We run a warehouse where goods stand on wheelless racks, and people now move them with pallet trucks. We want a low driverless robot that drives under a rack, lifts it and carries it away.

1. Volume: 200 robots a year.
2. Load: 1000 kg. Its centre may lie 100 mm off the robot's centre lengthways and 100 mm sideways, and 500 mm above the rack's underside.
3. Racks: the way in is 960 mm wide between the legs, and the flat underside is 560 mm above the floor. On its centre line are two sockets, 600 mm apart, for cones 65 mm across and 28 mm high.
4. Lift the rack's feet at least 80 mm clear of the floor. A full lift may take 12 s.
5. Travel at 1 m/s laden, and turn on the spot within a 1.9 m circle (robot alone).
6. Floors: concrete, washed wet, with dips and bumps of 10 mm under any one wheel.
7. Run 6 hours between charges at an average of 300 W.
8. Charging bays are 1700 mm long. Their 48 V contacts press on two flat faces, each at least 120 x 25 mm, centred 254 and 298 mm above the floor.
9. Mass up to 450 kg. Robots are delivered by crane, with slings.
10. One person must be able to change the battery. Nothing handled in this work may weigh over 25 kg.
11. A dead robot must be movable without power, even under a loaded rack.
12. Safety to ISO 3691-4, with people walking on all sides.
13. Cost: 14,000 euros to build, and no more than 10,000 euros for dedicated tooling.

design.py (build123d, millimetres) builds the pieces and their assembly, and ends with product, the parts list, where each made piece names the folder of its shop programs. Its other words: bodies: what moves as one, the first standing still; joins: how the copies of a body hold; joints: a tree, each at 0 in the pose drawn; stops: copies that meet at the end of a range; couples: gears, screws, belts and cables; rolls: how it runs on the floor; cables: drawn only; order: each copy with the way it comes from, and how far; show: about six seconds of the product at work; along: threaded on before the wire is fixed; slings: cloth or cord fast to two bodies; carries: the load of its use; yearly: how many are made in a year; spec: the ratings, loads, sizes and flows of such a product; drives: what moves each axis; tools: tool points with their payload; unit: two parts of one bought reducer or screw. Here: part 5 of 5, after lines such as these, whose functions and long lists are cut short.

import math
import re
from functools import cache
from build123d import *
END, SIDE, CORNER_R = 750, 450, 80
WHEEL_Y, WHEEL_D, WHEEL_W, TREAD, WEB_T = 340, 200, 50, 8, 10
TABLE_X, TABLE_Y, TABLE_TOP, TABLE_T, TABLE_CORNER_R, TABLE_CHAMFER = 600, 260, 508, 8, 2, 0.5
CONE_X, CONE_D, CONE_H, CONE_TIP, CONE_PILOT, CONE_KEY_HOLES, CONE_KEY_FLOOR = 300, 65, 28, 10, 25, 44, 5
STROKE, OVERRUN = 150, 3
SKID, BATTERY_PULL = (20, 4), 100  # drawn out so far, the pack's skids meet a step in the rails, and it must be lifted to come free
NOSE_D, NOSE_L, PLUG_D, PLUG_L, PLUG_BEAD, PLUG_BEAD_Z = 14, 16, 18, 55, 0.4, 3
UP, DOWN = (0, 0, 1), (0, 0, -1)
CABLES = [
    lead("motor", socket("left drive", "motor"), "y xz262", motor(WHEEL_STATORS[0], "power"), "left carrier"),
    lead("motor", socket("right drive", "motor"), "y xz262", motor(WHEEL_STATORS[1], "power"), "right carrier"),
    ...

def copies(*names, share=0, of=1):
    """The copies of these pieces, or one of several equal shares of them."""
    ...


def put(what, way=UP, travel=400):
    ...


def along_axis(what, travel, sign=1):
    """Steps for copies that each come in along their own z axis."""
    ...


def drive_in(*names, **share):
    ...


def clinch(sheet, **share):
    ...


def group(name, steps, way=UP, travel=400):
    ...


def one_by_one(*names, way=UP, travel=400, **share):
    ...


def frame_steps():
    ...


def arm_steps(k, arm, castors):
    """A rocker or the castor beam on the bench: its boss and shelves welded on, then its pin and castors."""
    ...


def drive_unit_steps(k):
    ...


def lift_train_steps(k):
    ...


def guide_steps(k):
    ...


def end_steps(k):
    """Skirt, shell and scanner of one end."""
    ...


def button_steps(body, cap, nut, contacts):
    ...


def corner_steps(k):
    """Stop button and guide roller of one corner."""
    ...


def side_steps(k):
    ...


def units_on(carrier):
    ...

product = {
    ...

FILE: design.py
    # On and off: one contact of the key switches the battery's own output, so that with the key off nothing draws current. The isolator is for service.
    # 48 V, 100 A: battery, fuse (beside its plug), isolator, contactors 1 and 2 in series, bus block; the battery's minus goes straight to the bus block.
    #   Left, right and lift drive (30 A, 80 A peak): a fused two-core cable each from the bus block. The wheel motors take 20 A and 56 A peak, the lift motor 26 A and 57 A peak.
    #   Each drive feeds its motor through the orange cable, reads its encoder through the green one, and has a brake resistor: 1.7 kW at 58 V, for 550 J a wheel in a laden stop.
    # 48 V, 30 A: charging bars, charge contactor, diode block, 40 A fuse, the battery's charge and return terminals. The diode keeps the bars dead even if the contactor welds.
    #   The socket on the desk goes to the diode block's second input, and charges a flat battery with the key on or off.
    # 24 V, 10 A: converter, fed from the isolator ahead of the contactors through a 10 A fuse, into the IO board (3.2 A) and the motion monitor (2.6 A, with three brakes and the drives' logic).
    #   The board feeds the controller (1 A, with the serial link), the network switch (0.7 A, with camera, antenna and screen on it) and the safety relay (1.2 A, with scanners and coils);
    #   it switches the four LED strips, and reads the load sensors, the key and the start button.
    # Stop: four two-channel stop buttons, both scanners, both lift switches and the brake release go to the safety relay, which is linked to the motion monitor. The monitor has a cable to each drive (stop request,
    #   two STO channels, 24 V logic) and one to each brake, and both wheel encoders pass through it on their way to the drives.
    #   A scanner's trip is a watched ramp, then STO and brakes at standstill; the contactors stay closed, and the robot goes on when the field is clear.
    #   A stop button, a missed ramp or overspeed also drops contactors 1 and 2, and takes the start button to reset. The relay reads back all three contactors.
    #   The relay picks the scanners' fields by measured speed, direction and table height; the short docking field, and the charge contactor, only under 0.3 m/s.
    #   Unless the table is down, the monitor also holds speed times rate of turn under 0.15 m/s2.
    #   Each lift switch has its own four-core cable to the relay, which feeds it and reads its two self-tested outputs. The table counts as down only while both outputs of the lower
    #   switch are on and both of the upper one are off; in any other state the long fields of the laden robot hold. Outputs that disagree, or both switches on, stop the robot.
    #   Key and start button pass straight through the board's copper to the safety relay. The controller learns the table's end positions from the relay.
    # Brake release: the second key on the desk springs back, and has two channels. Only while it is held, the table is down and the robot moves under 0.3 m/s does the monitor
    #   hold STO and open both wheel brakes. Any stop button puts the brakes back on, whatever the key does. Laden, or without a battery, the towing screws serve.
    # Data: CAN from the controller through right, left and lift drive, and to the battery; Ethernet to safety relay, scanners, camera, antenna and screen; audio to the speaker.
    "cables": CABLES,
    "order": [
        *frame_steps(),
        {"group": "camera", "steps": [put("Camera bracket-1"), put("Camera-1", DOWN, 80), *drive_in("Camera screw")]},
        {"put": ["@camera"], "path": [[0, 0, 5], [-230, 0, 0], [0, 0, 400]]},
        *drive_in("Camera bracket screw"),
        *drive_unit_steps(0), *drive_unit_steps(1), *group("castor beam", arm_steps(2, "Castor beam-1", [2, 3]), DOWN, WHEEL_D), *drive_in("Pivot screw"),
        *group("power tray", [put("Power tray-1"), put(units_on("power tray")), *drive_in("Power unit screw")]), *drive_in("Power tray screw"),
        put(units_on("platform")), *drive_in("Unit screw"),
        *group("lift gearmotor", [put(copies("Lift reducer housing", "Lift reducer output", "Lift reducer input")), put(copies("Lift motor stator", "Lift motor rotor"), (0, 1, 0), 50),
                                  *drive_in("Lift motor screw"), *along_axis(copies("Lift input screw"), 40)]),
        *lift_train_steps(0), *lift_train_steps(1), *drive_in("Gearbox screw", "Jack screw", "Set screw"), put(copies("Towing nut"), UP, 10), *drive_in("Towing screw"),
        *[step for k in range(4) for step in guide_steps(k)], *drive_in("Guide screw"),
        *group("lift switches", [put("Switch bracket-1"), *along_axis(copies("Lift switch"), 20), *drive_in("Switch screw")]), *drive_in("Switch bracket screw"),
        *group("control tray", [put("Control tray-1"), put(units_on("control tray")), *drive_in("Control unit screw"), put(copies("Board standoff"), UP, 10), put("IO board-1"), *drive_in("Board screw")]),
        *drive_in("Control tray screw"),
        *[step for name in ("Cable tray", "Scanner bracket") for k in (0, 1) for step in group(f"{name.lower()} {k + 1}", [put(f"{name}-{k + 1}"), *clinch(name, share=k, of=2)])],
        put(copies("Cross tray")), *drive_in("Cable tray screw", "Cross tray screw", "Scanner bracket screw"),
        *end_steps(0), *end_steps(1), *[step for k in range(4) for step in corner_steps(k)],
        *group("desk", [put("Desk-1"), put(copies("Desk cheek")), *clinch("Desk"), *along_axis(copies("Touch screen", "Charge socket", "Speaker"), 40), *drive_in("Screen screw", "Speaker screw"), *along_axis(copies("Speaker nut"), 10),
                        *[step for name in ("Key switch", "Release") for step in button_steps(*copies(f"{name} body", f"{name} lock", f"{name} nut", f"{name} contacts"))],
                        *button_steps(*copies("Start body", "Start cap", "Start nut", "Start contacts"))], (-1, 0, 0), 200), *drive_in("Desk screw"),
        *side_steps(0), *side_steps(1), *drive_in("Panel screw", "Wheel hatch screw"),
        *group("deck", [put("Deck-1"), put(copies("Deck rail"), DOWN, 20), *clinch("Deck"), put("Antenna-1", DOWN, 20), *drive_in("Antenna screw")]), *drive_in("Deck screw"),
        {"put": ["Battery-1"], "path": [[BATTERY_PULL - 5, 0, 0], [0, 0, SKID[1] + 0.5], [170, 0, 0]]}, *drive_in("Battery screw"), *along_axis(copies("Battery plug"), NOSE_L + 4),
        *group("end hatch", [put("End hatch-1"), *clinch("End hatch"), put("Charge insulator-1", (1, 0, 0), 20), *drive_in("Insulator screw"),
                             *[step for k in (0, 1) for step in group(f"bar {k + 1}", one_by_one("Charge bar", "Charge stud", way=(1, 0, 0), travel=30, share=k, of=2), (1, 0, 0), 30)],
                             *[step for name in ("Stud nut", "Ring terminal", "Terminal nut") for step in along_axis(copies(name), 20)]], (1, 0, 0), 50), *drive_in("Hatch screw"),
        put(copies("Side lid")), *group("hatch lid", [put("Hatch lid-1"), put("Lid cup-1", DOWN, 20), put("Hole plug-1", UP, 20)]), *drive_in("Lid screw"),
        put(copies("Bellows", "Bellows frame")), *drive_in("Bellows screw"),
        *group("lift frame", [put(copies("Long tube")), put(copies("Cross tube", "Yoke")), put(copies("Table beam", "Stop tube", "Switch flag"), DOWN, 20),
                              *along_axis(copies("Rivet nut"), 12)]), *drive_in("Post screw", "Spindle screw"),
        *along_axis(copies("End strip", "Edge strip"), 20), *drive_in("Strip screw"),
        *group("table", [put("Table plate-1"), put(copies("Cone"), UP, 20), put(copies("Cone washer", "Load sensor"), DOWN, 20), *drive_in("Cone screw", "Sensor screw")], UP, 100), *drive_in("Table screw"),
    ],
    "show": [
        {"light": True, "seconds": 0.5},
        {"move": {"roll": 600}, "seconds": 1.5},
        {"move": {"lift": STROKE}, "seconds": 1.5},
        {"move": {"roll": 0}, "seconds": 1.5},
        {"move": {"lift": 0}, "seconds": 1.5},
    ],
    "spec": {"size": [2 * END, 2 * SIDE, TABLE_TOP + CONE_H], "grams": 350000, "volts": 48, "watts": 300, "run_hours": 6},
}
